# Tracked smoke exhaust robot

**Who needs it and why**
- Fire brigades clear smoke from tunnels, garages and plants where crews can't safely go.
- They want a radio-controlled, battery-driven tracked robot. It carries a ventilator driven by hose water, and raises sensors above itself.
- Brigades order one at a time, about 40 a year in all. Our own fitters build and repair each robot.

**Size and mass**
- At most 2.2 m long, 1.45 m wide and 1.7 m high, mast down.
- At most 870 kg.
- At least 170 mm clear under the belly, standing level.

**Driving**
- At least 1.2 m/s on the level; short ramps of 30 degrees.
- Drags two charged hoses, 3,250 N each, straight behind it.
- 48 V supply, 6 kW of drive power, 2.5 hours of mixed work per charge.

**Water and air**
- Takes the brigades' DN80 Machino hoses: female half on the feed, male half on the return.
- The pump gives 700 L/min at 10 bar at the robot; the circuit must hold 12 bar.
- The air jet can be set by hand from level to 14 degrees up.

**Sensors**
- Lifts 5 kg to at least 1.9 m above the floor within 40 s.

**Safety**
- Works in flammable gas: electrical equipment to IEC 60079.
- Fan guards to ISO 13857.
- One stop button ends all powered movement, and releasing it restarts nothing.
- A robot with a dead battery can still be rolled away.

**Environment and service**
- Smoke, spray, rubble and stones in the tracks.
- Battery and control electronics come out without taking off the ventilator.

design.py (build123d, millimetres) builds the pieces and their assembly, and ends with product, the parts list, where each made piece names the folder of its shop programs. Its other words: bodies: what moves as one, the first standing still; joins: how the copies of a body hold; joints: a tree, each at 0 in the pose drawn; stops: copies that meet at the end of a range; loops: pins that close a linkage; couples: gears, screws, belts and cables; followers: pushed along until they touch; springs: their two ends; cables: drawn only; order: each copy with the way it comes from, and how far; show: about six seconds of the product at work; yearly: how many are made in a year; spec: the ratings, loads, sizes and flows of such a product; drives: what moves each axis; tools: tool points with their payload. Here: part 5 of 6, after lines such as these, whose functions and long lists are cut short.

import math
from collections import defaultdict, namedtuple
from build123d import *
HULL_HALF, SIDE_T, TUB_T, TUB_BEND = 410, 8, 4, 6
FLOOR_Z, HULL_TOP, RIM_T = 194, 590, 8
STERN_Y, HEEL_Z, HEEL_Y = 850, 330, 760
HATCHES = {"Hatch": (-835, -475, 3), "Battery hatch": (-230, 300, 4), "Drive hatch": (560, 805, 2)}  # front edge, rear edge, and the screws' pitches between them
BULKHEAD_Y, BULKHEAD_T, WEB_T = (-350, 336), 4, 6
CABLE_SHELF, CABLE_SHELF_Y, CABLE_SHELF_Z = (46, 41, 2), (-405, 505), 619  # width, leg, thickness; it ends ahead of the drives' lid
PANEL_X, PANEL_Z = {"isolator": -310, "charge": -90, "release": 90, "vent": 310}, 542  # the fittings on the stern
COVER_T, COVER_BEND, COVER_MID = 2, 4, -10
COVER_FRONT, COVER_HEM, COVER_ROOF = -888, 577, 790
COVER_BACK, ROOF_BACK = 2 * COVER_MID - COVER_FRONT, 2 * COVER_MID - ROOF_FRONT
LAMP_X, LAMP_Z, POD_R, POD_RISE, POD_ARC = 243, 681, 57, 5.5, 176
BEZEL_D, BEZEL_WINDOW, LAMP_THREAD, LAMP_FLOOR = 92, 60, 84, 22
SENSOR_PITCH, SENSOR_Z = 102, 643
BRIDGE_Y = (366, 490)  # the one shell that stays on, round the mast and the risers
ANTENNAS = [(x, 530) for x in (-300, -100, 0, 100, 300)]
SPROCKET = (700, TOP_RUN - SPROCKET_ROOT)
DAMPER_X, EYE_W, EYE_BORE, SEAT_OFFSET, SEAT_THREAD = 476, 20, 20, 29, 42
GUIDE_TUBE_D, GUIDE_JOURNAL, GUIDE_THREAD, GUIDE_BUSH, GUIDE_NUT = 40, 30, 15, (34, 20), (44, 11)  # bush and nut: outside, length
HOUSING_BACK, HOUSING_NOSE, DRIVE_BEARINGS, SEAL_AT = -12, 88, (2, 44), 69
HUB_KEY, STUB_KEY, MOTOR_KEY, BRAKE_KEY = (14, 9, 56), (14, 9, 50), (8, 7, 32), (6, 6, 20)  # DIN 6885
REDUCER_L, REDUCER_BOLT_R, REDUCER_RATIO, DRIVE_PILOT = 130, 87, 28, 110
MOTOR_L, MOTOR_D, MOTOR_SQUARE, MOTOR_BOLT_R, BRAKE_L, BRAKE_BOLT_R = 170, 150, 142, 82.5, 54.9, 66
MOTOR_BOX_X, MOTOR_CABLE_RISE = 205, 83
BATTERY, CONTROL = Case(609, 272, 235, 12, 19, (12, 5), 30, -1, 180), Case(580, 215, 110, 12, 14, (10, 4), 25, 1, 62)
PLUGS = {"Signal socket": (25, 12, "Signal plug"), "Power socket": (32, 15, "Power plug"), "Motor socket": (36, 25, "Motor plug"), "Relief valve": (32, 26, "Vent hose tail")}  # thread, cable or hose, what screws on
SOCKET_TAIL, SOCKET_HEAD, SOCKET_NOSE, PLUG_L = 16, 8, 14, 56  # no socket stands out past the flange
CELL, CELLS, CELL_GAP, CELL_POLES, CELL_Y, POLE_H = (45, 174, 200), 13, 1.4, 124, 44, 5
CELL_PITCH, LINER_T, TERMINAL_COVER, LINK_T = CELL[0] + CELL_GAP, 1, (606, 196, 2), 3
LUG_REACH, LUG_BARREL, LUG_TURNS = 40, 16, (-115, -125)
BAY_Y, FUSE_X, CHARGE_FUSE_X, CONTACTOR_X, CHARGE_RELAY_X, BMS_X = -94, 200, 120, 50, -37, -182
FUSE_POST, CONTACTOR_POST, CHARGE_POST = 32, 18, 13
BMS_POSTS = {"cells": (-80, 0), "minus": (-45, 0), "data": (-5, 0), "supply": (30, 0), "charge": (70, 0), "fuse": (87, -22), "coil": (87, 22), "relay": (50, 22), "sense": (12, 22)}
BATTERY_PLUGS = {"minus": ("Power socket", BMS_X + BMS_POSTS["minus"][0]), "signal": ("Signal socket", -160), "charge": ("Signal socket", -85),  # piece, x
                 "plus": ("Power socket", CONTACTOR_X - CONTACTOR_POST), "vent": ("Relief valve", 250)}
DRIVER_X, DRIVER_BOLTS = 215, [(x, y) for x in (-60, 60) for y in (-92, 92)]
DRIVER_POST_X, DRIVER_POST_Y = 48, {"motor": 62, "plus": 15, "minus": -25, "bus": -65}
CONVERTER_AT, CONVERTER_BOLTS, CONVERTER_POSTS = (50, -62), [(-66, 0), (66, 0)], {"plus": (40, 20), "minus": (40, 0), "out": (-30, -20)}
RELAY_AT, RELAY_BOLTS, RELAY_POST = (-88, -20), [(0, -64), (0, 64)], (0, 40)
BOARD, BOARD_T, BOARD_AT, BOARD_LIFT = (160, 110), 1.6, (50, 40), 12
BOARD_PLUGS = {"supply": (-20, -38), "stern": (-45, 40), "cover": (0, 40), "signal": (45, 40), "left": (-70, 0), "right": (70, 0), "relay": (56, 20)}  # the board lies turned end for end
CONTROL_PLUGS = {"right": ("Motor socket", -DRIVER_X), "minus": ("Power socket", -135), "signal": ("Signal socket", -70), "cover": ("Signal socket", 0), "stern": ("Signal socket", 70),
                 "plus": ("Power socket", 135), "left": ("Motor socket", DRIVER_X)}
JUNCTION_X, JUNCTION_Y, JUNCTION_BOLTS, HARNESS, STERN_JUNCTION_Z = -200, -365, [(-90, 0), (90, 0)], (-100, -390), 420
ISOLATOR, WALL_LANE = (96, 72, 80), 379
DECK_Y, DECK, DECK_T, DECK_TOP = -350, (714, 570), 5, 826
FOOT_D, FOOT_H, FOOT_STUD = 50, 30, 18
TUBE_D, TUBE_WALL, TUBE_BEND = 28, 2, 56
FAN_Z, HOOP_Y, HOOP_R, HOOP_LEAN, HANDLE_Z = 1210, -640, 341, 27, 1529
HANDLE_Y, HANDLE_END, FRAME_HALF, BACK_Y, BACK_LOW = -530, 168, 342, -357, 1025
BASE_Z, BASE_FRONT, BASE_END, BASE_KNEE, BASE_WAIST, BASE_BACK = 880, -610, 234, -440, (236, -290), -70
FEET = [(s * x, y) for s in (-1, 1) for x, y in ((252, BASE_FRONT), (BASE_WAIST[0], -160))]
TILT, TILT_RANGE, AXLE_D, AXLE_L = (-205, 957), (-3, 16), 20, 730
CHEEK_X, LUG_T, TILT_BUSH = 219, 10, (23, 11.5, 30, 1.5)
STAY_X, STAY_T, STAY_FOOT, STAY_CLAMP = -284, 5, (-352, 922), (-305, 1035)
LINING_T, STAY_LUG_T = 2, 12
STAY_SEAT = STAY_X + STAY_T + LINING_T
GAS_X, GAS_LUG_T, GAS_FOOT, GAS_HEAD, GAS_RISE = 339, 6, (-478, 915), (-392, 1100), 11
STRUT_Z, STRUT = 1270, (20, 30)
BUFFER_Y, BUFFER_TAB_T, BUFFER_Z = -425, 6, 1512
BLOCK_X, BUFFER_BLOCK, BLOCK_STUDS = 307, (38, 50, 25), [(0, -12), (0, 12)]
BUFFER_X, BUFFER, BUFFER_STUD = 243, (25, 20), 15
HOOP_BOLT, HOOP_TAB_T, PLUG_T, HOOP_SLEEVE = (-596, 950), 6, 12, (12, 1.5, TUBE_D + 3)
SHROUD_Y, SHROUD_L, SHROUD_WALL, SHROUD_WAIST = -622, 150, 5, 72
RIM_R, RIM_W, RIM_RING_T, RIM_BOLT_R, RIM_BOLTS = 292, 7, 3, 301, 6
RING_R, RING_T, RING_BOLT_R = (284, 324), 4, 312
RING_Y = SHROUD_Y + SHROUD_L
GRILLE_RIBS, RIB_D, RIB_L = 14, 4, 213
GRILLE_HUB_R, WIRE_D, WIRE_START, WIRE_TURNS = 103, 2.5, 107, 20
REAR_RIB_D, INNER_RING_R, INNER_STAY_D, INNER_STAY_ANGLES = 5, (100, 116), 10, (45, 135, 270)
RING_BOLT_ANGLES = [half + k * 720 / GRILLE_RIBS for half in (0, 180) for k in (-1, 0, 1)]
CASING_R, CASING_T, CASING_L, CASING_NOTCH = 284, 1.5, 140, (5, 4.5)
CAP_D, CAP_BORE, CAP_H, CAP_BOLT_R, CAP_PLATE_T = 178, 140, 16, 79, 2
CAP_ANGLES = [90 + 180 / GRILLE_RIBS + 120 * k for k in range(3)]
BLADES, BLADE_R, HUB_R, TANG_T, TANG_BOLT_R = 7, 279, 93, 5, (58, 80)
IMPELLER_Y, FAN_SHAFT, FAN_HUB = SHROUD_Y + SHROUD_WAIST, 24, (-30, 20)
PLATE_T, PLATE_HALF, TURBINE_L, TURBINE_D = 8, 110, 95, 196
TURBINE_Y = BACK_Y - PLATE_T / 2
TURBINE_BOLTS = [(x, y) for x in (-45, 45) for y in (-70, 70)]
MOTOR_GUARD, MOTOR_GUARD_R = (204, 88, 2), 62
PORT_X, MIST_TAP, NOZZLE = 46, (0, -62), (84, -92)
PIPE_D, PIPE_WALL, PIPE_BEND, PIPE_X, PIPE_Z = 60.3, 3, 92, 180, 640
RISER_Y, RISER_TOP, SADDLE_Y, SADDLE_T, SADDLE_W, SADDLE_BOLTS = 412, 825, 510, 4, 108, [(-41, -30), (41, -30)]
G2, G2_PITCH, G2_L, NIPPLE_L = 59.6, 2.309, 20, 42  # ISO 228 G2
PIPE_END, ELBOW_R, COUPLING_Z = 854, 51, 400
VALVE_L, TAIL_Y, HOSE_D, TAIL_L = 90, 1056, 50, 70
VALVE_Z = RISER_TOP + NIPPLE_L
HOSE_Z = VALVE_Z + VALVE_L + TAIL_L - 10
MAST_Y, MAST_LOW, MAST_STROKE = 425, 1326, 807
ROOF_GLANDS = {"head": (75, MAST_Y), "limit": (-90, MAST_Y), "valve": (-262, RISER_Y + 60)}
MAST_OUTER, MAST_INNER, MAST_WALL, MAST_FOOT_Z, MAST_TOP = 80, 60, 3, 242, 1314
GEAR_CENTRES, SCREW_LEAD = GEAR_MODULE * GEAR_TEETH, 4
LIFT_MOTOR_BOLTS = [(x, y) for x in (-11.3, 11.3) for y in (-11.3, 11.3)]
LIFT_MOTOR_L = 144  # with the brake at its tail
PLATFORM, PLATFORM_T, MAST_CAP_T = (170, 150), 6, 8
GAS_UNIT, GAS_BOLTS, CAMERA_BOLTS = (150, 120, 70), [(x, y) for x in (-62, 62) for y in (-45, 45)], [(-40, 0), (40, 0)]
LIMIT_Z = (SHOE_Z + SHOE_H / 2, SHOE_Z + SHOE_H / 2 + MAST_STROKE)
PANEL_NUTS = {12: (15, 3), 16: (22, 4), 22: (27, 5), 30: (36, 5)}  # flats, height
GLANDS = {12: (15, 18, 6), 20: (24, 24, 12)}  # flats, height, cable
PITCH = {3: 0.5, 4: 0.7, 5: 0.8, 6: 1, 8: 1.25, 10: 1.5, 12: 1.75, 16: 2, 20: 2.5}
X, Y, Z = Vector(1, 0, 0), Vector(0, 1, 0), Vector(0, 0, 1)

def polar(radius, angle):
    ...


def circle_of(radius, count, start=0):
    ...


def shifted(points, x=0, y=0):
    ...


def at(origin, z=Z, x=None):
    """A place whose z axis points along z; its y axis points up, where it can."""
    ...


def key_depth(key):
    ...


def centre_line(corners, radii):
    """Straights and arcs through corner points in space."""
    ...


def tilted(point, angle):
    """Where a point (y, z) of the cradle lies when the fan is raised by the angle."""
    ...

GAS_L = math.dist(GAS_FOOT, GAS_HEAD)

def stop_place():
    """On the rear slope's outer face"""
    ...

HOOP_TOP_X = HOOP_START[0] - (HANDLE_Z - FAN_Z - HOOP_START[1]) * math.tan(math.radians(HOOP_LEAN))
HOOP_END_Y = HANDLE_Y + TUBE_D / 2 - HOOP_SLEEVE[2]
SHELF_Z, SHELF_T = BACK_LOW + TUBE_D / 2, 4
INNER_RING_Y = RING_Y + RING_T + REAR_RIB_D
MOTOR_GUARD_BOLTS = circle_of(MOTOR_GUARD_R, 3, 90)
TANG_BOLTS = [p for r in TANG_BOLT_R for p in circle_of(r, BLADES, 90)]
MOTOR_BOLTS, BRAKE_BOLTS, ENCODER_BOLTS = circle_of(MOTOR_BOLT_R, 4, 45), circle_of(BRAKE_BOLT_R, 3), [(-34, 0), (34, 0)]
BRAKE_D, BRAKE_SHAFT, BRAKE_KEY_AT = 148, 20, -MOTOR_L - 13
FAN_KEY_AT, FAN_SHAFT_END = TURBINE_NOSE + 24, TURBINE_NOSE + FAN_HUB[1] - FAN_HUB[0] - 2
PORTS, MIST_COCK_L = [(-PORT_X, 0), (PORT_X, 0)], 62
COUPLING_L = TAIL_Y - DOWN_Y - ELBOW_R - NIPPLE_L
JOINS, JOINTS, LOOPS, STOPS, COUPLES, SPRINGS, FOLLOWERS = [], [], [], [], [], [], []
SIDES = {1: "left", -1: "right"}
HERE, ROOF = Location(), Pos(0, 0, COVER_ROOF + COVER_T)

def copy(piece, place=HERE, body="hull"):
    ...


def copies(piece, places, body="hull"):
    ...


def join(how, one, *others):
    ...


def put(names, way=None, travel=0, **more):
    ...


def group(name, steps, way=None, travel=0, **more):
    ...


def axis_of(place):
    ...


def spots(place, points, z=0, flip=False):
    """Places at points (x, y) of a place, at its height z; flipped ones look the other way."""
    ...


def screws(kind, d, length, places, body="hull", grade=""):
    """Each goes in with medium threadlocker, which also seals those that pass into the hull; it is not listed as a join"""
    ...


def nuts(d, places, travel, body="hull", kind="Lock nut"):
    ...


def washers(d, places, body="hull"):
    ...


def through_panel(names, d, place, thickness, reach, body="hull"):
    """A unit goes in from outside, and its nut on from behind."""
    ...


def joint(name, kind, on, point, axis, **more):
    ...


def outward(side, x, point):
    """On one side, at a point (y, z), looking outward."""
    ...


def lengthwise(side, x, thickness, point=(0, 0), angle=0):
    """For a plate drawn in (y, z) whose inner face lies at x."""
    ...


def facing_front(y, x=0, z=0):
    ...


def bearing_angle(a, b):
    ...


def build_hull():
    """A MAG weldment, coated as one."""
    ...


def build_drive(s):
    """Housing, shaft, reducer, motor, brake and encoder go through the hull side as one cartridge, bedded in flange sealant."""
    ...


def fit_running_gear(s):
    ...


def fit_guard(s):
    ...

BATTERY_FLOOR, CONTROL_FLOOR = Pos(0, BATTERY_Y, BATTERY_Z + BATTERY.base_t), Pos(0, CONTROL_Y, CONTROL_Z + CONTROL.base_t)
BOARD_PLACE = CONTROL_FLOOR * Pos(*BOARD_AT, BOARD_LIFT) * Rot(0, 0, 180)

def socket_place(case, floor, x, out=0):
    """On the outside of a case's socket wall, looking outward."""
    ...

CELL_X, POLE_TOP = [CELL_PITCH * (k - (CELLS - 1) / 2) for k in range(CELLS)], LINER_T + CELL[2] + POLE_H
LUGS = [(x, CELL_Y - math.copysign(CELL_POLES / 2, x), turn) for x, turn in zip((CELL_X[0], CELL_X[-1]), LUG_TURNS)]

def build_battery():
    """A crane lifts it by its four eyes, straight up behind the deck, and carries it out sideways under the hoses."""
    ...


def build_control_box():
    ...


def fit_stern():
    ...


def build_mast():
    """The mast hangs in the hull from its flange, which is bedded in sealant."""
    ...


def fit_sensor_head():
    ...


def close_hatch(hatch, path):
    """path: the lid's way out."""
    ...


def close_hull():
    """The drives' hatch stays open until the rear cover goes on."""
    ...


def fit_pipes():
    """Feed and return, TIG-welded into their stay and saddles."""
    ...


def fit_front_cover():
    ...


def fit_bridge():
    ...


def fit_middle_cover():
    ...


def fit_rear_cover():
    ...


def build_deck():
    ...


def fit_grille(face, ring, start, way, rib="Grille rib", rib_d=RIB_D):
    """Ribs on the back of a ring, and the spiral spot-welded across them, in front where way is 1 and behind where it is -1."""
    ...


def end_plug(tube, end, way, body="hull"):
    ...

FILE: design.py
def build_cradle():
    """The frame that tilts, welded, with the shroud, the water motor and the impeller in it."""
    body = "fan tilt"
    on_axis = lambda y: facing_front(y, z=FAN_Z)
    back, hoop = copy("Back frame", body=body), copy("Hoop", body=body)
    plate, ring = copy("Motor plate", on_axis(TURBINE_Y + PLATE_T), body), copy("Shroud ring", on_axis(RING_Y + RING_T), body)
    braces = copies("Motor brace", [Pos(0, BACK_Y, 0) * Rot(0, 0, a) for a in (0, 180)], body)
    cheeks = copies("Cradle cheek", [lengthwise(s, CHEEK_X, LUG_T) for s in SIDES], body)
    struts = copies("Ring strut", [at((s * FRAME_HALF, RING_Y + RING_T, STRUT_Z), Y) for s in SIDES], body)
    shelf = copy("Cradle shelf", Pos(0, (TILT[0] + 16 + BACK_Y + TUBE_D / 2) / 2, SHELF_Z), body)
    gas_lug = copy("Gas lug", lengthwise(1, GAS_X, GAS_LUG_T, GAS_HEAD, 180), body)
    clamp_lug = copy("Clamp lug", lengthwise(1, STAY_SEAT, STAY_LUG_T, STAY_CLAMP, bearing_angle((BACK_Y, BACK_LOW), STAY_CLAMP)), body)
    bushes = copies("Tilt bush", [outward(s, CHEEK_X + LUG_T, TILT) for s in SIDES], body)
    buffer_tabs = copies("Buffer tab", [at((0, BUFFER_Y + BUFFER_TAB_T * (s > 0), BUFFER_Z), Y * -s) for s in SIDES], body)
    sleeves = copies("Hoop sleeve", [facing_front(HANDLE_Y + TUBE_D / 2, s * HOOP_TOP_X, HANDLE_Z) for s in SIDES], body)
    join("weld", back, plate, *braces, *cheeks, *struts, gas_lug, clamp_lug, *buffer_tabs, *sleeves)
    inner_ring = copy("Grille ring", on_axis(INNER_RING_Y + RING_T), body)
    stays = copies("Grille stay", spots(on_axis(TURBINE_Y), [polar(sum(INNER_RING_R) / 2, a) for a in INNER_STAY_ANGLES]), body)
    rear_ribs, rear_wires = fit_grille(on_axis(RING_Y + RING_T), ring, GRILLE_HUB_R + 1, 1, "Rear rib", REAR_RIB_D)
    join("weld", plate, *braces, *stays)
    join("weld", inner_ring, *stays, *rear_ribs)
    join("weld", ring, *cheeks, *struts)
    for cheek, bush in zip(cheeks, bushes):
        join("weld", cheek, shelf)
        join("press", cheek, bush)
    steps = [put(back), put(sleeves, Y, 40), *[put(brace, path=[[-20 * s, 0, 0], [0, -100, 0]]) for s, brace in zip(SIDES, braces)], put(plate, Z, 500), put(cheeks, -Z, 50), put(shelf, Z, 20), put(struts + [gas_lug], -Y, 20), put(clamp_lug, Y, 20),
             put(stays, -Y, 20), *group("rear grille", [put(ring), *rear_wires, put(inner_ring, Y, 10)], -Y, 200)]
    steps += [put(bush, X * s, 20) for s, bush in zip(SIDES, bushes)]
    for s, tab in zip(SIDES, buffer_tabs):
        face = facing_front(BUFFER_Y, z=BUFFER_Z)
        buffers = [copy("Buffer block", face * Pos(s * BLOCK_X, 0, 0), body), copy("Round buffer", face * Pos(s * BUFFER_X, 0, 0), body)]
        studs = [(s * BUFFER_X, 0), *shifted(BLOCK_STUDS, s * BLOCK_X)]
        steps += [put(tab, X * -s, 20), put(buffers, -Y, BUFFER_STUD + 1), nuts(6, spots(face, studs, -BUFFER_TAB_T, True), 10, body), end_plug(back, (s * HANDLE_END, HANDLE_Y, HANDLE_Z), X * -s, body)]

    front, rear_bolts, rim_bolts = on_axis(SHROUD_Y), [polar(RING_BOLT_R, a) for a in RING_BOLT_ANGLES], circle_of(RIM_BOLT_R, RIM_BOLTS)
    shroud = copy("Shroud", front, body)
    inserts = copies("Insert M4", spots(front, rim_bolts), body), copies("Insert M5", spots(front, rear_bolts, -SHROUD_L, True), body)
    join("press", shroud, *inserts[0], *inserts[1])  # set with heat
    steps += [*group("shroud", [put(shroud), put(inserts[0], -Y, 10), put(inserts[1], Y, 10)], -Y, 200), screws("Cap screw", 5, 10, spots(front, rear_bolts, -SHROUD_L - RING_T, True), body)]

    seat, centre = on_axis(TURBINE_Y), on_axis(IMPELLER_Y)
    turbine = [copy("Water motor case", seat, body), copy("Water motor rotor", seat, "impeller")]
    nozzle = seat * Pos(*NOZZLE, 0)
    steps += [put(turbine, -Y, 300), screws("Cap screw", 10, 25, spots(seat, TURBINE_BOLTS, -PLATE_T, True), body),
              put(copies("Motor hose tail", spots(seat, PORTS, 0, True), body) + copies("Mist cock", spots(seat, [MIST_TAP], 0, True), body), Y, 35),
              put(copy("Motor key", seat * Plane((FAN_SHAFT / 2 - key_depth(MOTOR_KEY), 0, FAN_KEY_AT), Z, X).location, "impeller"), X, 20)]
    steps += [put(copies("Board spacer", spots(seat, MOTOR_GUARD_BOLTS, TURBINE_L), body), -Y, 30), put(copy("Motor guard", seat * Pos(0, 0, TURBINE_L + BOARD_LIFT), body), -Y, 160),
              screws("Cap screw", 3, 6, spots(seat, MOTOR_GUARD_BOLTS, TURBINE_L + BOARD_LIFT + MOTOR_GUARD[2]), body)]
    steps[8:8] = through_panel(copy("Mist nozzle", nozzle, body), 16, nozzle, PLATE_T, 28, body)  # ahead of the rear grille
    rotor = [put(copy("Impeller hub", centre, "impeller")), put(copies("Blade", [centre * Rot(0, 0, 90 + 360 * k / BLADES) for k in range(BLADES)], "impeller"), -Y, 60),
             put(copy("Blade clamp", centre * Pos(0, 0, TANG_T / 2), "impeller"), -Y, 40), screws("Cap screw", 6, 18, spots(centre, TANG_BOLTS, TANG_T / 2 + 4), "impeller")]
    steps += [*group("impeller", rotor, -Y, 160), put(copy("Impeller washer", centre * Pos(0, 0, FAN_HUB[1]), "impeller"), -Y, 90), screws("Cap screw", 8, 22, spots(centre, [(0, 0)], FAN_HUB[1] + 4), "impeller")]
    joint("impeller", "hinge", body, (0, IMPELLER_Y, FAN_Z), -Y)

    rim, disc = copy("Grille rim", front, body), copy("Grille disc", front, body)
    ribs, wires = fit_grille(front, rim, RIM_R - 2.5 - RIB_L, -1)
    casing = copy("Casing ring", front * Pos(0, 0, -CASING_L), body)
    join("weld", disc, *ribs)
    join("weld", rim, casing)
    grille = [put(rim), *wires, put(casing, Y, 10), put(disc, -Y, 10), put(copy("Centre cap", front * Pos(0, 0, CAP_PLATE_T), body), -Y, 10),
              screws("Cap screw", 3, 8, spots(front, [polar(CAP_BOLT_R, a) for a in CAP_ANGLES], 0, True), body)]
    steps += [*group("front grille", grille, -Y, 200), screws("Button screw", 4, 8, spots(front, rim_bolts, RIM_RING_T), body)]

    plugs = copies("Hoop plug", [facing_front(HOOP_END_Y, s * HOOP_TOP_X, HANDLE_Z) for s in SIDES], body)
    saddles = copies("Saddle washer", [at((s * HOOP_TOP_X, HOOP_END_Y, HANDLE_Z), Y) for s in SIDES], body)
    tabs = copies("Hoop tab", [lengthwise(s, CHEEK_X + LUG_T, HOOP_TAB_T, HOOP_BOLT) for s in SIDES], body)
    join("weld", hoop, *plugs, *tabs)
    return steps + [put(saddles, -Y, 20), *group("hoop", [put(hoop), put(plugs + tabs, Y, 40)], -Y, 140), screws("Cap screw", 8, 45, [at((s * HOOP_TOP_X, HANDLE_Y + TUBE_D / 2, HANDLE_Z), Y) for s in SIDES], body),
                    *[screws("Cap screw", 6, 16, [outward(s, CHEEK_X + LUG_T + HOOP_TAB_T, HOOP_BOLT)], body) for s in SIDES]]


def fit_fan():
    """The base frame stands on four rubber feet; a stay between two friction washers holds the tilt, and a gas spring takes over half the weight."""
    base = copy("Base tube")
    bosses = copies("Foot boss", spots(Pos(0, 0, DECK_TOP + FOOT_H), FEET))
    lugs = copies("Pivot lug", [lengthwise(s, BASE_WAIST[0] - LUG_T / 2, LUG_T, TILT) for s in SIDES])
    small = [copy("Gas lug", lengthwise(1, GAS_X, GAS_LUG_T, GAS_FOOT, 90)), copy("Stay lug", lengthwise(1, STAY_SEAT, STAY_LUG_T, STAY_FOOT, 90))]
    join("weld", base, *bosses, *lugs, *small)
    frame = [put(base), put(bosses, -Z, 10), put(lugs + small, Z, 10), put(copies("Rubber foot", spots(Pos(0, 0, DECK_TOP), FEET)), -Z, 25)]
    frame += [end_plug(base, (s * BASE_END, BASE_FRONT, BASE_Z), X * -s) for s in SIDES]
    foot_nuts = nuts(10, spots(Pos(0, 0, DECK_TOP - DECK_T), FEET, flip=True), 14)
    steps = [*group("fan base", frame, Z, 40), foot_nuts, *group("cradle", build_cradle(), Z, 200), put(copy("Tilt axle", at((0, *TILT), X)), X, AXLE_L),
             screws("Set screw", 6, 12, [Pos(s * BASE_WAIST[0], TILT[0], TILT[1] + AXLE_D / 2 + 12) for s in SIDES])]

    stay = copy("Tilt stay", lengthwise(1, STAY_X, STAY_T, STAY_FOOT, bearing_angle(STAY_FOOT, STAY_CLAMP)), "stay")
    lever = copy("Clamping lever", at((STAY_X - LINING_T, *STAY_CLAMP), -X, Y), "fan tilt")
    linings = copies("Friction washer", [at((x, *STAY_CLAMP), -X) for x in (STAY_SEAT, STAY_X)], "fan tilt")
    shims = washers(10, [at((x, *STAY_FOOT), -X) for x in (STAY_SEAT, STAY_X - 0.5)])
    steps += [put([linings[0], shims[0]], -X, 20), put(stay, -X, 20), put([linings[1], shims[1]], -X, 20), put([copy("Shoulder screw", at((STAY_SEAT, *STAY_FOOT), -X)), lever], -X, 24)]
    joint("fan tilt", "hinge", "hull", (0, *TILT), -X, range=list(TILT_RANGE), holds_by=[linings[1], stay])
    joint("stay", "hinge", "hull", (STAY_X, *STAY_FOOT), X)
    LOOPS.append({"between": ["stay", "fan tilt"], "type": "slot", "at": [STAY_X, *STAY_CLAMP], "axis": list(X), "along": list((Vector(0, *STAY_CLAMP) - Vector(0, *STAY_FOOT)).normalized())})
    STOPS.extend({"joint": "fan tilt", "at": angle, "between": [lever, stay]} for angle in TILT_RANGE)

    along, ball_x = (Vector(0, *GAS_HEAD) - Vector(0, *GAS_FOOT)).normalized(), GAS_X - GAS_RISE
    gas = [copy("Gas spring tube", at((ball_x, *GAS_HEAD), along, X), "gas tube"), copy("Gas spring rod", at((ball_x, *GAS_FOOT), along, X), "gas rod"),
           copy("Ball stud", at((GAS_X, *GAS_FOOT), -X)), copy("Ball stud", at((GAS_X, *GAS_HEAD), -X), "fan tilt")]
    steps += [put(gas, path=[[-14, 0, 0], [0, -32, 20], [120, 0, 0]]), nuts(6, [outward(1, GAS_X + GAS_LUG_T, GAS_FOOT)], 12, kind="Nut"), nuts(6, [outward(1, GAS_X + GAS_LUG_T, GAS_HEAD)], 12, "fan tilt", "Nut")]
    joint("gas rod", "hinge", "hull", (ball_x, *GAS_FOOT), X)
    joint("gas tube", "slide", "gas rod", (ball_x, *GAS_HEAD), along, range=[math.dist(GAS_FOOT, tilted(GAS_HEAD, a)) - GAS_L for a in TILT_RANGE])
    LOOPS.append({"between": ["gas tube", "fan tilt"], "at": [ball_x, *GAS_HEAD], "axis": list(X)})
    return steps


def fit_water():
    """Every pipe thread is made up with sealant."""
    risers = {s: at((s * PIPE_X, RISER_Y, VALVE_Z), Z, Y) for s in SIDES}
    return [put([copy("Motor valve", risers[-1]), copy("Return valve", risers[1])], Z, 25), put(copies("Riser hose tail", [riser * Pos(0, 0, VALVE_L) for riser in risers.values()]), Z, 25),
            put([copy(piece, at((s * PIPE_X, TAIL_Y - COUPLING_L, COUPLING_Z), Y)) for piece, s in (("Inlet coupling", -1), ("Hose coupling", 1))], Y, 25)]


ORDER = [*build_hull(), *build_drive(1), *build_drive(-1), *fit_running_gear(1), *fit_running_gear(-1), *fit_stern(), *build_battery(), *build_control_box(), *build_mast(),
         *close_hull(), *fit_pipes(), *fit_bridge(), *build_deck(), *fit_fan(), *fit_water(), *fit_sensor_head(),
         *close_hatch("Drive hatch", [[0, 0, 5], [900, 0, 0]]), *fit_rear_cover(), *fit_middle_cover(), *fit_front_cover(), *fit_guard(1), *fit_guard(-1)]


# ======================================================================== Cables and hoses
# 48 V, 140 A rated, 335 A peak, 70 mm2: 13 cells - 350 A fuse - 500 A contactor - both motor drivers; back by the 400 A isolator and the battery manager's shunt.
# 48 V, 10 A: main fuse - 50 A branch fuse - battery manager's protected outlet - converter. It is tapped ahead of the contactor, so the isolator alone wakes the robot.
# 54.6 V, 40 A, 6 mm2: charging socket - charge relay - 50 A branch fuse - main fuse - cells; back by the battery manager's shunt. The manager reads every cell and its warmth.
# It closes the relay only on the charger's pilot and while every cell is within its limits, so socket and lead are dead at all other times; it can open the contactor's coil too.
# 24 V, 15 A: converter - main board, where every branch that leaves has a fuse of its own (F1 to F11).
# Track motors: a driver each (80 A, 200 A peak), by cables of 3 x 25 mm2 with Hall cores; the drivers hang on the board's CAN bus.
# Stern harness, J2: both brakes (Q1, 1.7 A each, by the release socket's changeover contacts), both encoders (5 V), lift motor (bridge U4, 3.2 A at most, of which 0.2 A frees its brake through a rectifier on the motor's leads), lower limit switch.
# The brakes' coils discharge into a 55 V clamp (D1, D4, D5), so that they set in about 0.05 s whichever of Q1 and the safety relay cuts them.
# Cover harness, J3: lamps (Q2), valve (Q3), range sensor, thermometer, cameras, radio, upper limit switch, sensor head, stop button.
# Stop circuit, J8: each of the button's two contacts feeds one channel of the safety relay, which trips on either, on a short between them and on a short to 24 V.
# Its three outputs, each two force-guided contacts in series, feed the contactor's coil and the drivers' enables (J4 to J6); the brakes; and the lift's bridge and the water valve.
# Tripped, it cuts all four drives without the controller: the brakes of tracks and lift fall in, and the valve's spring shuts off the fan's water.
# Releasing the button restarts nothing: the operator's reset reaches the relay only through the contactor's mirror contact. The controller reads all three outputs and the relay's signal contact.
# What only passes the battery runs along the hull's walls, outside its hatch. The small plugs, the ties and the branches of the cells' sense harness are not drawn
CABLES = []


def lay(d, finish, stations):
    CABLES.append({"d": d, "finish": finish, "through": [[body, [round(v, 2) for v in point], [round(v, 4) for v in Vector(way).normalized()]] for body, point, way in stations]})


def stations_of(d, corners, body="hull"):
    """Along straights and bends of 3.2 diameters."""
    edges = centre_line(corners, [3.2 * d] * len(corners))
    return [(body, e @ t, e % t) for e in edges for t in ((0,) if e.geom_type == GeomType.LINE else (0, 0.5))] + [(body, edges[-1] @ 1, edges[-1] % 1)]


def run(d, *corners, finish="black rubber", body="hull"):
    lay(d, finish, stations_of(d, corners, body))


SIGNAL_D, POWER_D, MOTOR_CABLE_D, VENT_HOSE_D = (lead for _, lead, _ in PLUGS.values())
RED_LEAD, ORANGE_LEAD = "red rubber", "orange rubber"


def run_in(floor, d, *corners, finish="black rubber"):
    """Inside a case, from the middle of its floor."""
    run(d, *[floor.position + Vector(corner) for corner in corners], finish=finish)


def socket_tails(case, plugs):
    return {name: socket_place(case, HERE, x, -SOCKET_TAIL).position for name, (_, x) in plugs.items()}


def wire_battery():
    lead, tails = lambda *way, **words: run_in(BATTERY_FLOOR, *way, **words), socket_tails(BATTERY, BATTERY_PLUGS)
    lug, fuse, contactor, relay, manager, arch = POLE_TOP + LUG_BARREL / 2, 44, 74, 50, 48, 130
    over = lambda name, z=manager: Vector(BMS_X + BMS_POSTS[name][0], BAY_Y + BMS_POSTS[name][1], z)
    first, last = (Vector(x, y, lug) + Vector(*polar(LUG_REACH, turn)) for x, y, turn in LUGS)
    fused, switched, lane = FUSE_X - FUSE_POST, CONTACTOR_X + CONTACTOR_POST, (POWER_D + 1 - BATTERY.length) / 2
    relay_in, relay_out = (Vector(CHARGE_RELAY_X + way * CHARGE_POST, BAY_Y, relay) for way in (1, -1))
    lead(POWER_D, last, (FUSE_X + FUSE_POST, BAY_Y, lug), (FUSE_X + FUSE_POST, BAY_Y, fuse), finish=RED_LEAD)
    lead(POWER_D, (fused, BAY_Y, fuse), (fused, BAY_Y, arch), (switched, BAY_Y, arch), (switched, BAY_Y, contactor), finish=RED_LEAD)
    lead(POWER_D, first, (lane, first.Y - 30, lug + 4), (lane, -35, lug + 4), over("cells", lug + 4), over("cells"))
    for name, aside, d, post, finish in (("plus", 0, POWER_D, (CONTACTOR_X - CONTACTOR_POST, BAY_Y, contactor), RED_LEAD), ("minus", 0, POWER_D, over("minus"), "black rubber"),
                                         ("charge", 5, 8, relay_out, RED_LEAD), ("charge", -5, 8, over("charge"), "black rubber"),
                                         ("signal", 5, 6, over("supply"), RED_LEAD), ("signal", -5, 6, over("data"), "black rubber")):
        tail = tails[name] + X * aside
        lead(d, tail, tail + Y * 4.4 * d, post, finish=finish)
    lead(8, (fused - 6, BAY_Y - 4, fuse + 2), (CHARGE_FUSE_X, BAY_Y - CHARGE_POST, fuse + 2), finish=RED_LEAD)
    lead(8, (CHARGE_FUSE_X, BAY_Y + CHARGE_POST, fuse), (CHARGE_FUSE_X, BAY_Y + 24, 100), (relay_in.X, BAY_Y + 24, 100), relay_in, finish=RED_LEAD)
    lead(6, relay_in - Y * 4, (relay_in.X, over("fuse").Y, 85), over("fuse", 85), over("fuse"), finish=RED_LEAD)
    lead(5, over("coil"), over("coil", 80), (-4, over("coil").Y, 80), (-4, over("coil").Y, 40), (CONTACTOR_X - 32, over("coil").Y, 40))
    lead(4, over("relay"), over("relay", 66), (CHARGE_RELAY_X, BAY_Y + 12, 66), (CHARGE_RELAY_X, BAY_Y + 12, relay - 8))
    lead(5, over("sense"), over("sense", lug), (CELL_X[2] + CELL_PITCH / 2, CELL_Y - CELL_POLES / 2, POLE_TOP + LINK_T + 3))


def wire_control_box():
    """The heavy leads run level from their sockets to ring terminals on the drivers."""
    lead, tails = lambda *way, **words: run_in(CONTROL_FLOOR, *way, **words), socket_tails(CONTROL, CONTROL_PLUGS)
    driver, level, arch, inner = 56, CONTROL.socket_z, 94, DRIVER_X - DRIVER_POST_X
    plus, minus, bus = (DRIVER_POST_Y[name] for name in ("plus", "minus", "bus"))
    board = {name: (BOARD_PLACE * Pos(x, y, BOARD_T)).position - CONTROL_FLOOR.position for name, (x, y) in BOARD_PLUGS.items()}
    converter = {name: Vector(*CONVERTER_AT, 44) + Vector(x, y) for name, (x, y) in CONVERTER_POSTS.items()}
    relay, above = Vector(*RELAY_AT, 30.5) + Vector(*RELAY_POST), lambda point, z: Vector(point.X, point.Y, z)
    for s, name in SIDES.items():
        lead(MOTOR_CABLE_D, tails[name], (s * DRIVER_X, DRIVER_POST_Y["motor"], level), finish=ORANGE_LEAD)
        lead(5, (s * DRIVER_X, bus, driver), (s * DRIVER_X, bus, 80), above(board[name], 80), board[name])
    lead(POWER_D, tails["plus"], tails["plus"] - Y * 30, (inner, plus, level), finish=RED_LEAD)
    lead(POWER_D, tails["minus"], tails["minus"] - Y * 76, (-inner, minus, level))
    for y, finish in ((plus, RED_LEAD), (minus, "black rubber")):  # 35 mm2, for one driver
        lead(11, (inner, y, driver), (inner, y, arch), (-inner, y, arch), (-inner, y, driver), finish=finish)
    for name, d in (("stern", SIGNAL_D), ("cover", SIGNAL_D), ("signal", 6)):
        lead(d, tails[name], tails[name] - Y * 20, above(board[name], level), board[name])
    lead(6, tails["signal"] + Z * 8, (tails["signal"].X, -30, level + 8), above(converter["plus"], level + 8), converter["plus"], finish=RED_LEAD)
    lead(6, (DRIVER_X + DRIVER_POST_X, minus, driver), (DRIVER_X + DRIVER_POST_X, minus, 88), above(converter["minus"], 88), converter["minus"])
    lead(6, converter["out"], above(converter["out"], 80), (board["supply"].X, -15, 80), (board["supply"].X, 35, 44), above(board["supply"], 44), board["supply"])
    lead(8, relay, above(relay, 58), above(board["relay"], 58), board["relay"])


def wire_hull():
    """From the plugs on both cases, through the bulkheads' windows; the relief valve's hose leads a failing cell's gas overboard."""
    def ends(case, floor, plugs):
        """For each plug, its end and a point straight on from there."""
        return lambda name, reach: [socket_place(case, floor, plugs[name][1], SOCKET_HEAD + PLUG_L + out).position for out in (0, reach)]

    battery, control = ends(BATTERY, BATTERY_FLOOR, BATTERY_PLUGS), ends(CONTROL, CONTROL_FLOOR, CONTROL_PLUGS)
    low, second, third, top = control("left", 0)[0].Z, 533, 548, 562
    aft, box = BULKHEAD_Y[1] + 50, BULKHEAD_Y[1] + BULKHEAD_T / 2 + 50
    to_stern = lambda x, y, depth=30: [(x, y, PANEL_Z), (x, STERN_Y - depth, PANEL_Z)]

    def to_lane(name, reach, s, z, inboard=0):
        """Forward from the battery, up, and out to a wall."""
        plug, turn = battery(name, reach)
        return [plug, turn, (turn.X - s * inboard, turn.Y, z), (s * WALL_LANE, turn.Y, z), (s * WALL_LANE, aft, z)]

    for s, name in SIDES.items():
        motor = (s * MOTOR_BOX_X, SPROCKET[0] - 22, SPROCKET[1] + MOTOR_CABLE_RISE)
        run(MOTOR_CABLE_D, *control(name, 35), (s * WALL_LANE, -280, low), (s * WALL_LANE, aft, low), (motor[0], 600, motor[2]), motor, finish=ORANGE_LEAD)
    run(POWER_D, *control("plus", 205), *battery("plus", 50)[::-1], finish=RED_LEAD)
    run(SIGNAL_D, *control("signal", 185), *battery("signal", 50)[::-1])
    run(POWER_D, *control("minus", 35), (-WALL_LANE, -240, second), (-WALL_LANE, 560, second), *to_stern(PANEL_X["isolator"] - 24, 680, TUB_T + ISOLATOR[2]))
    run(POWER_D, *to_lane("minus", 60, -1, third), *to_stern(PANEL_X["isolator"] + 24, 600, TUB_T + ISOLATOR[2]))
    run(SIGNAL_D, *to_lane("charge", 100, -1, top), (PANEL_X["charge"], 540, top), *to_stern(PANEL_X["charge"], 700))
    plug, turn = battery("vent", 90)
    run(VENT_HOSE_D, plug, turn, (WALL_LANE - 20, turn.Y, 538), (WALL_LANE, -60, 538), (WALL_LANE, aft, 538), *to_stern(PANEL_X["vent"], 600))
    run(SIGNAL_D, *control("stern", 35), (100, -435, third), (WALL_LANE, -260, top), (WALL_LANE, aft + 110, top), (200, aft + 110, top), (-250, aft + 110, STERN_JUNCTION_Z), (-250, box, STERN_JUNCTION_Z))
    run(SIGNAL_D, *control("cover", 25), (*HARNESS, 540), (*HARNESS, 690), (JUNCTION_X - 30, HARNESS[1], 690), (JUNCTION_X - 30, HARNESS[1], HULL_TOP + 50))
    run(6, (-140, box, STERN_JUNCTION_Z + 10), (-140, box + 140, STERN_JUNCTION_Z + 10), (PANEL_X["release"], 590, 520), *to_stern(PANEL_X["release"], 680))

def wire_stern():
    face, z, tail = BULKHEAD_Y[1] + BULKHEAD_T / 2 + 50, STERN_JUNCTION_Z, HULL_HALF + HOUSING_BACK - REDUCER_L - MOTOR_L
    ends = [(s * x, top) for s in (-1, 1) for x, top in ((tail - BRAKE_L / 2, BRAKE_D / 2), (tail - BRAKE_L - 12, 28))[::-s]]
    for k, (x, top) in enumerate(ends):
        start = JUNCTION_X + 15 * k
        run(6, (start, face, z + 45), (start, face + 160, z + 45), (x, 650 - 10 * k, 500), (x, SPROCKET[0], 500), (x, SPROCKET[0], SPROCKET[1] + top))
    run(6, (-135, face, z - 20), (-135, MAST_Y + 90, z - 20), (GEAR_CENTRES, MAST_Y + 90, z + 16), (GEAR_CENTRES, MAST_Y, z + 16), (GEAR_CENTRES, MAST_Y, MAST_FOOT_Z + LIFT_MOTOR_L))
    run(4, (-140, face - 25, z - 55), (-140, face - 25, LIMIT_Z[0]), (-140, MAST_Y, LIMIT_Z[0]), (-MAST_OUTER / 2 - 24, MAST_Y, LIMIT_Z[0]))


def wire_cover():
    """The nose's leads lie in a loop, so that the front cover slides clear of its hatch before they are unplugged."""
    front, z, skin = JUNCTION_Y - 55, HULL_TOP + 32, COVER_FRONT - COVER_T
    nose = [(-LAMP_X, LAMP_FLOOR, LAMP_Z), (-SENSOR_PITCH, 50, SENSOR_Z), (0, 45, SENSOR_Z), (SENSOR_PITCH, 40, SENSOR_Z), (LAMP_X, LAMP_FLOOR, LAMP_Z)]
    for k, (x, depth, height) in enumerate(nose):
        start = JUNCTION_X - 50 + 25 * k
        out, turn, home = -500 + 10 * k, 300 + 10 * k, -620 - 10 * k
        run(6, (start, front, z), (start, out, z), (turn, out, z), (turn, home, z), (x, home, z), (x, -720, z), (x, -790, height), (x, skin + depth, height))
    run(8, (JUNCTION_X + 80, front + 10, z + 3), (-JUNCTION_X - 80, front + 10, z + 3))

    # The leads to the rear lie on the shelves under the skirts, clear of the battery's hatch; those of the rear cover part at plugs there, and lift off with it.
    def lane(s, k, turn, rise=0):
        y, x = JUNCTION_Y + 20 - 12 * k, s * (416 + 8 * k)
        return [(s * (80 - JUNCTION_X), y, z), (x, y, z), *[(x, CABLE_SHELF_Y[1] - 20, z)] * bool(rise), (x, turn, z + rise)]

    stop, stop_way = (stop_place() * Pos(0, 0, -47)).position, axis_of(stop_place())
    head, limit, valve = ROOF_GLANDS.values()
    under = stop - stop_way * ((stop.Z - z - 64) / stop_way.Z)
    run(6, *lane(-1, 1, limit[1]), (*limit, z), (*limit, LIMIT_Z[1]), (-MAST_OUTER / 2 - 24, MAST_Y, LIMIT_Z[1]))
    run(6, *lane(-1, 2, valve[1]), (*valve, z), (*valve, VALVE_Z + 38), (valve[0], RISER_Y + 35, VALVE_Z + 38))
    run(6, *lane(-1, 3, under.Y, 64), under, stop)
    run(6, *lane(-1, 4, 650, 64), (0, 650, z + 64), (0, 780, SENSOR_Z), (0, COVER_BACK + COVER_T - 45, SENSOR_Z))
    for k, (x, y) in enumerate(ANTENNAS[::-1]):
        turn, height = 565 + 7 * k, z + 64
        run(5, *lane(1, k, turn, 64), (x, turn, height), (x, y, height), (x, y, COVER_ROOF + COVER_T - 14))

    # The sensor head's lead is coiled for the lift's whole stroke.
    radius, turns, low, high = 24, 10, 880, 1240
    rise = (high - low) / (2 * math.pi * turns)
    coil = [("hull" if a < 180 * turns else "lift", Vector(head[0] + radius, head[1] + 10, low + rise * math.radians(a)) + Vector(*polar(radius, 90 + a)), (*polar(radius, 180 + a), rise))
            for a in range(90, 360 * turns + 1, 90)]
    lay(6, "black rubber", [*stations_of(6, [*lane(-1, 0, BRIDGE_Y[0] + 5), (head[0], BRIDGE_Y[0] + 5, z), (*head, z), (*head, 830)]), *coil, ("lift", (60, MAST_Y + 66, MAST_LOW - PLATFORM_T), Z)])
    run(5, (55, MAST_Y + 40, MAST_LOW + GAS_UNIT[2]), (55, MAST_Y + 40, MAST_LOW + GAS_UNIT[2] + 36), (29, MAST_Y + 40, MAST_LOW + GAS_UNIT[2] + 36), body="lift")


def lay_hoses():
    """Feed and return to the water motor, and the branch to the mist nozzle."""
    for s in SIDES:
        lay(HOSE_D, "black rubber", [("hull", (s * PIPE_X, RISER_Y, HOSE_Z), Z), ("hull", (s * (PIPE_X - 40), RISER_Y - 200, FAN_Z + 10), (-s * 0.2, -1, 0.05)),
                                     ("fan tilt", (s * PORT_X, TURBINE_Y + TAIL_L, FAN_Z), -Y)])
    tap, nozzle, turn = (MIST_TAP[0], FAN_Z + MIST_TAP[1]), (NOZZLE[0], FAN_Z + NOZZLE[1]), TURBINE_Y + 110
    run(13, (tap[0], TURBINE_Y + MIST_COCK_L, tap[1]), (tap[0], turn, tap[1]), (nozzle[0], turn, nozzle[1]), (nozzle[0], TURBINE_Y - PLATE_T + 26, nozzle[1]), body="fan tilt")


for harness in (wire_battery, wire_control_box, wire_hull, wire_stern, wire_cover, lay_hoses):
    harness()


# ======================================================================== Pieces
def thread(male, d, start, end, pitch=None):
    return {"male": male, "d": d, "pitch": pitch or PITCH[d], "from": list(start), "to": list(end)}


def tapped(d, points, z0, z1, pitch=None):
    return [thread(False, d, (x, y, z0), (x, y, z1), pitch) for x, y in points]


def stud(d, z0, z1, pitch=None):
    return [thread(True, d, (0, 0, z0), (0, 0, z1), pitch)]


def bought(name, material, finish, grams, threads=None):
    return {"bought": name, "material": material, "finish": finish, "grams": grams, **({"threads": threads} if threads else {})}


BLACK, ORANGE, SILVER, WHITE, RED = "#1b1a19 paint", "#f26a1b paint", "#c3c5c8 paint", "#f0f0f2 paint", "#c8142d plastic"
S235, S355, C45, SS304, AL6061, AL5052 = "mild steel S235", "structural steel S355", "steel C45", "stainless steel 304", "aluminium 6061-T6", "aluminium 5052-H32"
MADE = {
    (S235, BLACK): ["Hull tub", "Hull side", "Bulkhead", "Column web", "Case rail", "Tow eye", "Cable shelf", "Stern doubler", "Slider bed", "Side frame", "Column foot", "Column tube", "Column cap"],
    (S355, BLACK): ["Hull rim", "Road arm", "Arm boss", "Wheel axle", "Damper pin", "Idler slider", "Yoke bridge", "Jack block"],
    (AL5052, BLACK): [f"{hatch} {piece}" for hatch in HATCHES for piece in ("lid", "spacer")],
    (C45, "zinc steel"): ["Pivot pin", "Anchor pin", "Roller axle", "Spring seat", "Sprocket", "Tension rod"],
    (C45, "blackened steel"): ["Drive shaft", "Bearing spacer", "Lift gear"],
    (C45, BLACK): ["Drive housing", "Slider gib"],
    (C45, "nickel-plated"): ["Sprocket hub"],
    ("alloy steel 42CrMo4", "zinc steel"): ["Idler axle"],
    ("phosphor bronze", "bronze"): ["Idler shoe"],
    (S235, "zinc steel"): ["Pivot sleeve", "Anchor sleeve", "Hub washer", "Bearing keeper", "Wheel spacer", "Inner idler sleeve", "Outer idler sleeve", "Tension seat", "Guide tube", "Recoil seat"],
    ("spring steel", BLACK): ["Road spring", "End spring", "Tension spring", "Recoil spring"],
    (AL6061, BLACK): ["Road wheel", "Return roller", "Lamp body", "Impeller hub", "Blade clamp"],
    (AL6061, "aluminium"): ["Cover post", "Mast flange", "Mast foot", "Lift cap", "Lift stop", "Sensor platform"],
    ("aluminium 6063-T6", "aluminium"): ["Mast tube", "Lift tube"],
    ("acetal (POM)", "black plastic"): ["Lift shoe"],
    ("PA6", "black plastic"): ["Lift guide"],
    (AL5052, WHITE): ["Guard plate", "Guard top rim", "Guard bottom rim"],
    (AL6061, WHITE): ["Guard post"],
    (AL5052, ORANGE): ["Front shell", "Middle shell", "Bridge shell", "Rear shell", "Seam strip", "Band pad", "Cover rest", "Left corner", "Right corner", "Front band", "Rear band", "Lamp pod"],
    (S355, "grey paint"): ["Battery base", "Battery wall", "Battery socket wall", "Cell divider", "Case flange", "Control base", "Control wall", "Control socket wall", "Control flange"],
    (AL6061, "grey paint"): ["Battery lid", "Control lid"],
    ("PC V0", "black plastic"): ["Cell liner", "Terminal cover"],
    ("phenolic laminate", "brown plastic"): ["Cell clamp bar"],
    ("rubber EPDM", "black rubber"): ["Mast wiper"],
    ("foam", "black foam"): [*[f"{hatch} gasket" for hatch in HATCHES], "Cell separator", "Cell side pad", "Cell end pad", "Cell top pad"],
    ("copper", "copper"): ["Cell link"],
    ("FR4", "green plastic"): ["Main board"],
    ("FR4", "black plastic"): ["Lamp board"],
    (SS304, "stainless steel"): ["Lamp bezel", "Deck plate", "Long rib", "Cross rib", "Tilt axle", "Tilt stay", "Grille rim", "Impeller washer", "Water pipe", "Down pipe", "Pipe nipple", "Pipe bracket", "Pipe stay", "Pipe saddle"],
    (S235, SILVER): ["Base tube", "Foot boss", "Pivot lug", "Gas lug", "Stay lug", "Clamp lug", "Back frame", "Hoop", "Hoop plug", "Hoop sleeve", "Hoop tab", "Buffer tab", "Motor brace", "Ring strut", "Cradle shelf"],
    ("HDPE", RED): ["Shroud", "Centre cap"],
    ("PA6-GF30", "black plastic"): ["Blade"],
    (S235, "#202022 paint"): ["Cradle cheek", "Motor plate", "Shroud ring", "Grille rib", "Rear rib", "Grille ring", "Grille stay", "Grille wire", "Grille disc", "Motor guard", "Casing ring"],
    ("acetal (POM)", "white plastic"): ["Screw steady"],
}
DAMPER, REDUCER = "coil-over damper 220 long, 39 stroke, with bump stop and rebound buffer", "planetary reducer 150, 28:1, 600 N m, hollow output 50"
MOTOR, BRAKE, ENCODER = "flameproof brushless motor 48 V 3 kW 3000 rpm", "flameproof spring-applied brake 32 N m, 24 V, bore 20", "flameproof hollow-shaft encoder with clamp ring, bore 12, 1024 lines, 5 V"
TURBINE, GAS_SPRING = "water turbine motor 6.6 kW 3000 rpm, 620 L/min at 10 bar", "gas spring with ball ends, 100 stroke, 200 N"
LEAD_SCREW, LIFT_MOTOR = "trapezoidal lead screw Tr16 x 4 with machined ends and a flanged bronze nut", "explosion-protected planetary gear motor 42 mm, 24 V 2.8 A, 420 rpm, 0.8 N m, with spring-applied brake that holds 0.4 N m at the output"
RANGE, CAMERA, STOP = "ultrasonic range sensor M30, 24 V, 0.2 to 4 m", "infrared dome camera M30, 1080p, IP68, 24 V 3 W", "explosion-protected emergency stop button on an M22 neck, 2 NC, 24 V 6 A"
BOUGHT = {
    "Track": bought("rubber track 150 x 60 x 66, flame-retardant, with steel links and cords", "rubber", "#262524 rubber", 26800),
    "Damper body": bought(DAMPER, "steel", "black paint", 620, stud(SEAT_THREAD, -18, -50, 1.5)),
    "Damper rod": bought(DAMPER, "steel", "chrome", 480),
    "Arm bush": bought("flanged plain bush 30 x 34 x 26, flange 42, plastic", "filled pa6 with solid lubricant", "dark grey plastic", 9),
    "Guide bush": bought("plain bush 30 x 34 x 20, bronze", "bronze", "bronze", 34),
    "Recoil nut": bought("self-locking shaft nut M30 x 1.5, slotted", "steel", "zinc steel", 65, tapped(GUIDE_JOURNAL, [(0, 0)], 0, GUIDE_NUT[1], 1.5)),
    "Tilt bush": bought("flanged plain bush 20 x 23 x 11.5, flange 30, plastic", "filled pa6 with solid lubricant", "dark grey plastic", 3),
    "Circlip 10": bought("external circlip for a 10 shaft, DIN 471", "spring steel", "blackened steel", 0.34),
    "Circlip 12": bought("external circlip for a 12 shaft, DIN 471", "spring steel", "blackened steel", 0.5),
    "Circlip 20": bought("external circlip for a 20 shaft, DIN 471", "spring steel", "blackened steel", 1.3),
    "Circlip 25": bought("external circlip for a 25 shaft, DIN 471", "spring steel", "blackened steel", 1.8),
    **{f"Bearing {size} {ring} ring": {"bought": f"BEARING {size}"} for size in (6201, 6205) for ring in ("inner", "outer")},
    "Bearing 6210 inner ring": bought("deep-groove ball bearing 6210-2RS, 50 x 90 x 20", "bearing steel 100Cr6", "steel", 150),
    "Bearing 6210 outer ring": bought("deep-groove ball bearing 6210-2RS, 50 x 90 x 20", "bearing steel 100Cr6", "steel", 310),
    "Shaft seal": bought("rotary shaft seal 70 x 90 x 10, type AS, nbr", "rubber", "black rubber", 50),
    "Wheel seal": bought("cassette shaft seal 32 x 52 x 7, nbr", "rubber", "black rubber", 28),
    "Wheel cap": bought("rubber-covered sealing end cap 52 x 7, nbr", "rubber", "black rubber", 16),
    **{name: bought("parallel key DIN6885 A {} x {} x {}, steel C45".format(*key), C45, "steel", round(math.prod(key) * 0.0075))
       for name, key in (("Hub key", HUB_KEY), ("Reducer key", STUB_KEY), ("Motor key", MOTOR_KEY), ("Brake key", BRAKE_KEY))},
    "Reducer case": bought(REDUCER, "ductile iron", "#3a5f8a paint", 10500, tapped(10, MOTOR_BOLTS, -REDUCER_L, 26 - REDUCER_L)),
    "Reducer output": bought(REDUCER, "steel", "steel", 3600),
    "Reducer input": bought(REDUCER, "steel", "steel", 500),
    "Motor stator": bought(MOTOR, "cast iron, steel and copper", "#3a5f8a paint", 14500, tapped(6, BRAKE_BOLTS, -MOTOR_L, 16 - MOTOR_L)),
    "Motor rotor": bought(MOTOR, "steel and magnets", "steel", 5000),
    "Brake body": bought(BRAKE, "steel and copper", "zinc steel", 5200, tapped(4, ENCODER_BOLTS, BRAKE_L, BRAKE_L - 10)),
    "Brake disc": bought(BRAKE, "steel hub, aluminium disc with linings", "black linings", 415),
    "Encoder body": bought(ENCODER, "aluminium", "black paint", 120),
    "Encoder hub": bought(ENCODER, "stainless steel", "steel", 30),
    "Cell": bought("prismatic NMC lithium cell 3.7 V 135 Ah, 45 x 174 x 200", "aluminium can", "#2b6cb0 plastic", 3200, tapped(6, [(0, -CELL_POLES / 2), (0, CELL_POLES / 2)], CELL[2] + POLE_H, CELL[2] - 5)),
    "Cable lug": bought("ring terminal 70 mm2, M6, with a heat-shrink sleeve", "copper, tinned", "tin", 32),
    "Edge trim": bought("rubber edge channel for 4 mm plate, 344 long", "rubber EPDM", "black rubber", 20),
    "Main fuse": bought("bolt-down fuse 350 A 80 V in its holder", "pbt and copper", "black plastic", 180),
    "Contactor": bought("sealed contactor 500 A 48 V with precharge and mirror contact, coil 24 V", "pbt and copper", "black plastic", 520),
    "Charge fuse": bought("bolt-down fuse 50 A 80 V, breaking 10 kA, in its holder", "pbt and copper", "black plastic", 50),
    "Charge relay": bought("sealed DC relay 60 A 72 V, normally open, coil 48 V", "pbt and copper", "black plastic", 140),
    "Battery manager": bought("battery management unit 13S with protection, thermistors, a 500 A shunt, a 10 A outlet, a charge relay driver with pilot input and CAN", "aluminium", "aluminium", 600),
    "Safety relay": bought("two-channel safety relay 24 V 2 W, category 4, with cross-short detection and monitored reset, 3 safety outputs 6 A and a signal contact", "pa6", "yellow plastic", 210),
    "Motor driver": bought("brushless motor driver 48 V, 80 A rated, 200 A peak, CAN", "aluminium", "black paint", 1900),
    "Converter": bought("isolated DC converter 48 V to 24 V 15 A", "aluminium", "aluminium", 550),
    "Junction box": bought("explosion-protected junction box with terminals and glands", "aluminium", "grey paint", 900),
    "Radio": bought("data and video radio with satellite receiver, 24 V 20 W", "aluminium", "black paint", 800),
    "Board spacer": bought("hexagon standoff M3 x 12, male and female", "brass", "brass", 2, stud(3, 0, -5) + tapped(3, [(0, 0)], BOARD_LIFT, BOARD_LIFT - 7)),
    "Isolator": bought("flameproof battery isolator switch 400 A 60 V, M30 neck", "aluminium and copper", "red paint", 1300, stud(30, 0, 16, 1.5)),
    "Release socket": bought("flameproof socket 24 V 6 A with changeover contacts and cap, M30", "aluminium", "black paint", 110, stud(30, 0, -30, 1.5)),
    "Vent outlet": bought("bulkhead outlet M30 with non-return flap, for 19 mm hose", "aluminium", "aluminium", 80, stud(30, 0, -30, 1.5)),
    **{piece: bought(name, "aluminium and brass", "nickel-plated", grams, stud(PLUGS[piece][0], 0, -SOCKET_TAIL, 1.5) + stud(PLUGS[piece][0], SOCKET_HEAD, SOCKET_HEAD + SOCKET_NOSE, 1.5)) for piece, name, grams in (
        ("Signal socket", "flameproof multipole socket M25 x 1.5, 60 V, up to 40 A", 90), ("Power socket", "flameproof single-pole socket M32 x 1.5, 60 V 400 A", 170),
        ("Motor socket", "flameproof socket M36 x 1.5, 3 x 200 A and 6 signal poles", 220), ("Relief valve", "flame-arresting relief valve M32 x 1.5, opens at 0.2 bar", 190))},
    **{PLUGS[socket][2]: bought(name, "aluminium and brass", "nickel-plated", grams, tapped(PLUGS[socket][0], [(0, 0)], 0, SOCKET_NOSE + 1, 1.5)) for socket, name, grams in (
        ("Signal socket", "flameproof keyed multipole plug with coupling nut M25 x 1.5, 60 V, up to 40 A", 130), ("Power socket", "flameproof keyed single-pole plug with coupling nut M32 x 1.5, 60 V 400 A", 210),
        ("Motor socket", "flameproof keyed plug with coupling nut M36 x 1.5, 3 x 200 A and 6 signal poles", 300), ("Relief valve", "tail for 19 mm hose with swivel nut M32 x 1.5 and ferrule", 160))},
    "Eye bolt": bought("long-shank lifting eye bolt M10 x 30, 230 kg, zinc-plated", "forged steel C15E", "zinc steel", 100, stud(10, 0, -BATTERY.screw_l)),
    "Charging socket": bought("flameproof charging socket 54.6 V 40 A with cap, M30", "aluminium", "black paint", 110, stud(30, 0, -30, 1.5)),
    "Stop button": bought(STOP, "pa6", "yellow plastic", 42, stud(22, 0, -14, 1.5)),
    "Stop button head": bought(STOP, "pa6", "red plastic", 14),
    "Antenna": bought("whip antenna 380 mm on a sealed M16 base", "brass and glass fibre", "black plastic", 110, stud(16, 0, -14, 1.5)),
    "Range sensor": bought(RANGE, "stainless steel", "stainless steel", 170, stud(30, 0, -50, 1.5)),
    "Range window": bought(RANGE, "pbt", "black plastic", 8),
    "Dome camera": bought(CAMERA, "stainless steel", "stainless steel", 150, stud(30, 0, -45, 1.5)),
    "Camera dome": bought(CAMERA, "smoked glass", "#3a3a40 plastic", 15),
    "Thermometer": bought("infrared thermometer M16, -50 to 350 C, 24 V", "stainless steel", "stainless steel", 80, stud(16, 0, -40, 1.5)),
    "Lamp glass": bought("toughened glass disc 75 x 5", "glass", "clear", 55),
    "Lamp seal": {"bought": "ORING 75x4"},
    "LED lens": bought("LED collimator lens 13 mm in its holder", "pc", "#d8dcd6 plastic", 1),
    **{f"Gland M{d}": bought(f"brass cable gland M{d} x 1.5, IP68", "brass", "nickel-plated", 2 * d, stud(d, 0, -6, 1.5)) for d in GLANDS},
    **{f"Panel nut M{d}": bought(f"panel nut M{d} x 1.5", "stainless steel", "stainless steel", d * height // 14, tapped(d, [(0, 0)], 0, height, 1.5)) for d, (_, height) in PANEL_NUTS.items()},
    **{f"Insert M{d}": {"bought": f"INSERT M{d}x{SHROUD_WALL}"} for d in (4, 5)},
    "Rubber foot": bought("rubber buffer mount 50 x 30 M10, two studs, cut to 18", "rubber bonded to steel", "#232323 rubber", 150, stud(10, 0, -FOOT_STUD) + stud(10, FOOT_H, FOOT_H + FOOT_STUD)),
    "Round buffer": bought("rubber buffer 25 x 20, one stud M6", "rubber bonded to steel", "#232323 rubber", 28, stud(6, 0, -BUFFER_STUD)),
    "Buffer block": bought("rubber buffer block 38 x 50 x 25, two studs M6", "rubber bonded to steel", "#232323 rubber", 85, [thread(True, 6, (x, y, 0), (x, y, -BUFFER_STUD)) for x, y in BLOCK_STUDS]),
    "End plug": bought("ribbed end plug for 28 x 2 tube", "LDPE", "black plastic", 3),
    "Saddle washer": bought("saddle washer for 28 tube, bore 12.4", "PA6", "black plastic", 3),
    "Shoulder screw": bought("shoulder screw 10 x 10, M8, ISO 7379, 12.9", "hardened alloy steel", "blackened steel", 20, stud(8, -2.8, -13)),
    "Clamping lever": bought("adjustable clamping lever M10 x 20, lever 78 mm, zinc", "zinc and steel", "black paint", 140, stud(10, 0, -20)),
    "Friction washer": bought("steel-backed friction washer 10.2 x 28 x 2", "brake lining on steel", "black linings", 6),
    "Gas spring tube": bought(GAS_SPRING, "steel", "black paint", 100),
    "Gas spring rod": bought(GAS_SPRING, "steel", "chrome", 66),
    "Ball stud": bought(GAS_SPRING, "stainless steel 304", "stainless steel", 9, stud(6, 0, -12.5)),
    "Water motor case": bought(TURBINE, "aluminium", "#2a2a2c paint", 6200, tapped(10, TURBINE_BOLTS, 0, 20) + tapped(G2, PORTS, 0, G2_L + 2, G2_PITCH) + tapped(12, [MIST_TAP], 0, 14, 1.5)
                               + tapped(3, MOTOR_GUARD_BOLTS, TURBINE_L, TURBINE_L - 8)),
    "Water motor rotor": bought(TURBINE, "stainless steel", "stainless steel", 2800, tapped(8, [(0, 0)], FAN_SHAFT_END, FAN_SHAFT_END - 20)),
    "Mist nozzle": bought("mist nozzle 16 L/min at 10 bar on an M16 lance", "brass", "red paint", 140, stud(16, 0, -26, 1.5)),
    "Mist cock": bought("mini ball valve M12 x 1.5 with T handle and 8 mm hose tail, 16 bar", "brass", "brass", 90, stud(12, 0, -10, 1.5)),
    "Motor hose tail": bought("hose tail G2 male with ferrule, 16 bar", "aluminium", "aluminium", 340, stud(G2, 0, -G2_L, G2_PITCH)),
    "Riser hose tail": bought("hose tail with G2 swivel nut, flat seal and ferrule, 16 bar", "aluminium", "aluminium", 340, tapped(G2, [(0, 0)], 4 - G2_L, 0, G2_PITCH)),
    "Motor valve": bought("explosion-protected spring-return ball valve G2 with strainer, shut without power, two-wire, 16 bar, 24 V 15 W", "stainless steel", "stainless steel", 3200,
                          tapped(G2, [(0, 0)], 4 - G2_L, 0, G2_PITCH) + stud(G2, VALVE_L - G2_L, VALVE_L, G2_PITCH)),
    "Return valve": bought("non-return valve G2, 16 bar", "stainless steel", "stainless steel", 1700, tapped(G2, [(0, 0)], 4 - G2_L, 0, G2_PITCH) + stud(G2, VALVE_L - G2_L, VALVE_L, G2_PITCH)),
    "Pipe elbow": bought("butt-weld elbow 90 degrees, short radius, 60.3 x 3", SS304, "stainless steel", 340),
    "Inlet coupling": bought("DN80 Machino quick coupling, female, with nbr seal and rubber guard, G2", "aluminium", "aluminium", 950, tapped(G2, [(0, 0)], 2 - G2_L, 0, G2_PITCH)),
    "Hose coupling": bought("DN80 Machino quick coupling, male, G2", "aluminium", "aluminium", 480, tapped(G2, [(0, 0)], 2 - G2_L, 0, G2_PITCH)),
    "Lead screw": bought(LEAD_SCREW, C45, "steel", 1150),
    "Lead nut": bought(LEAD_SCREW, "bronze", "bronze", 160),
    "Lift motor": bought(LIFT_MOTOR, "steel and zinc", "zinc steel", 880, tapped(4, LIFT_MOTOR_BOLTS, 0, 8)),
    "Lift motor shaft": bought(LIFT_MOTOR, C45, "steel", 16),
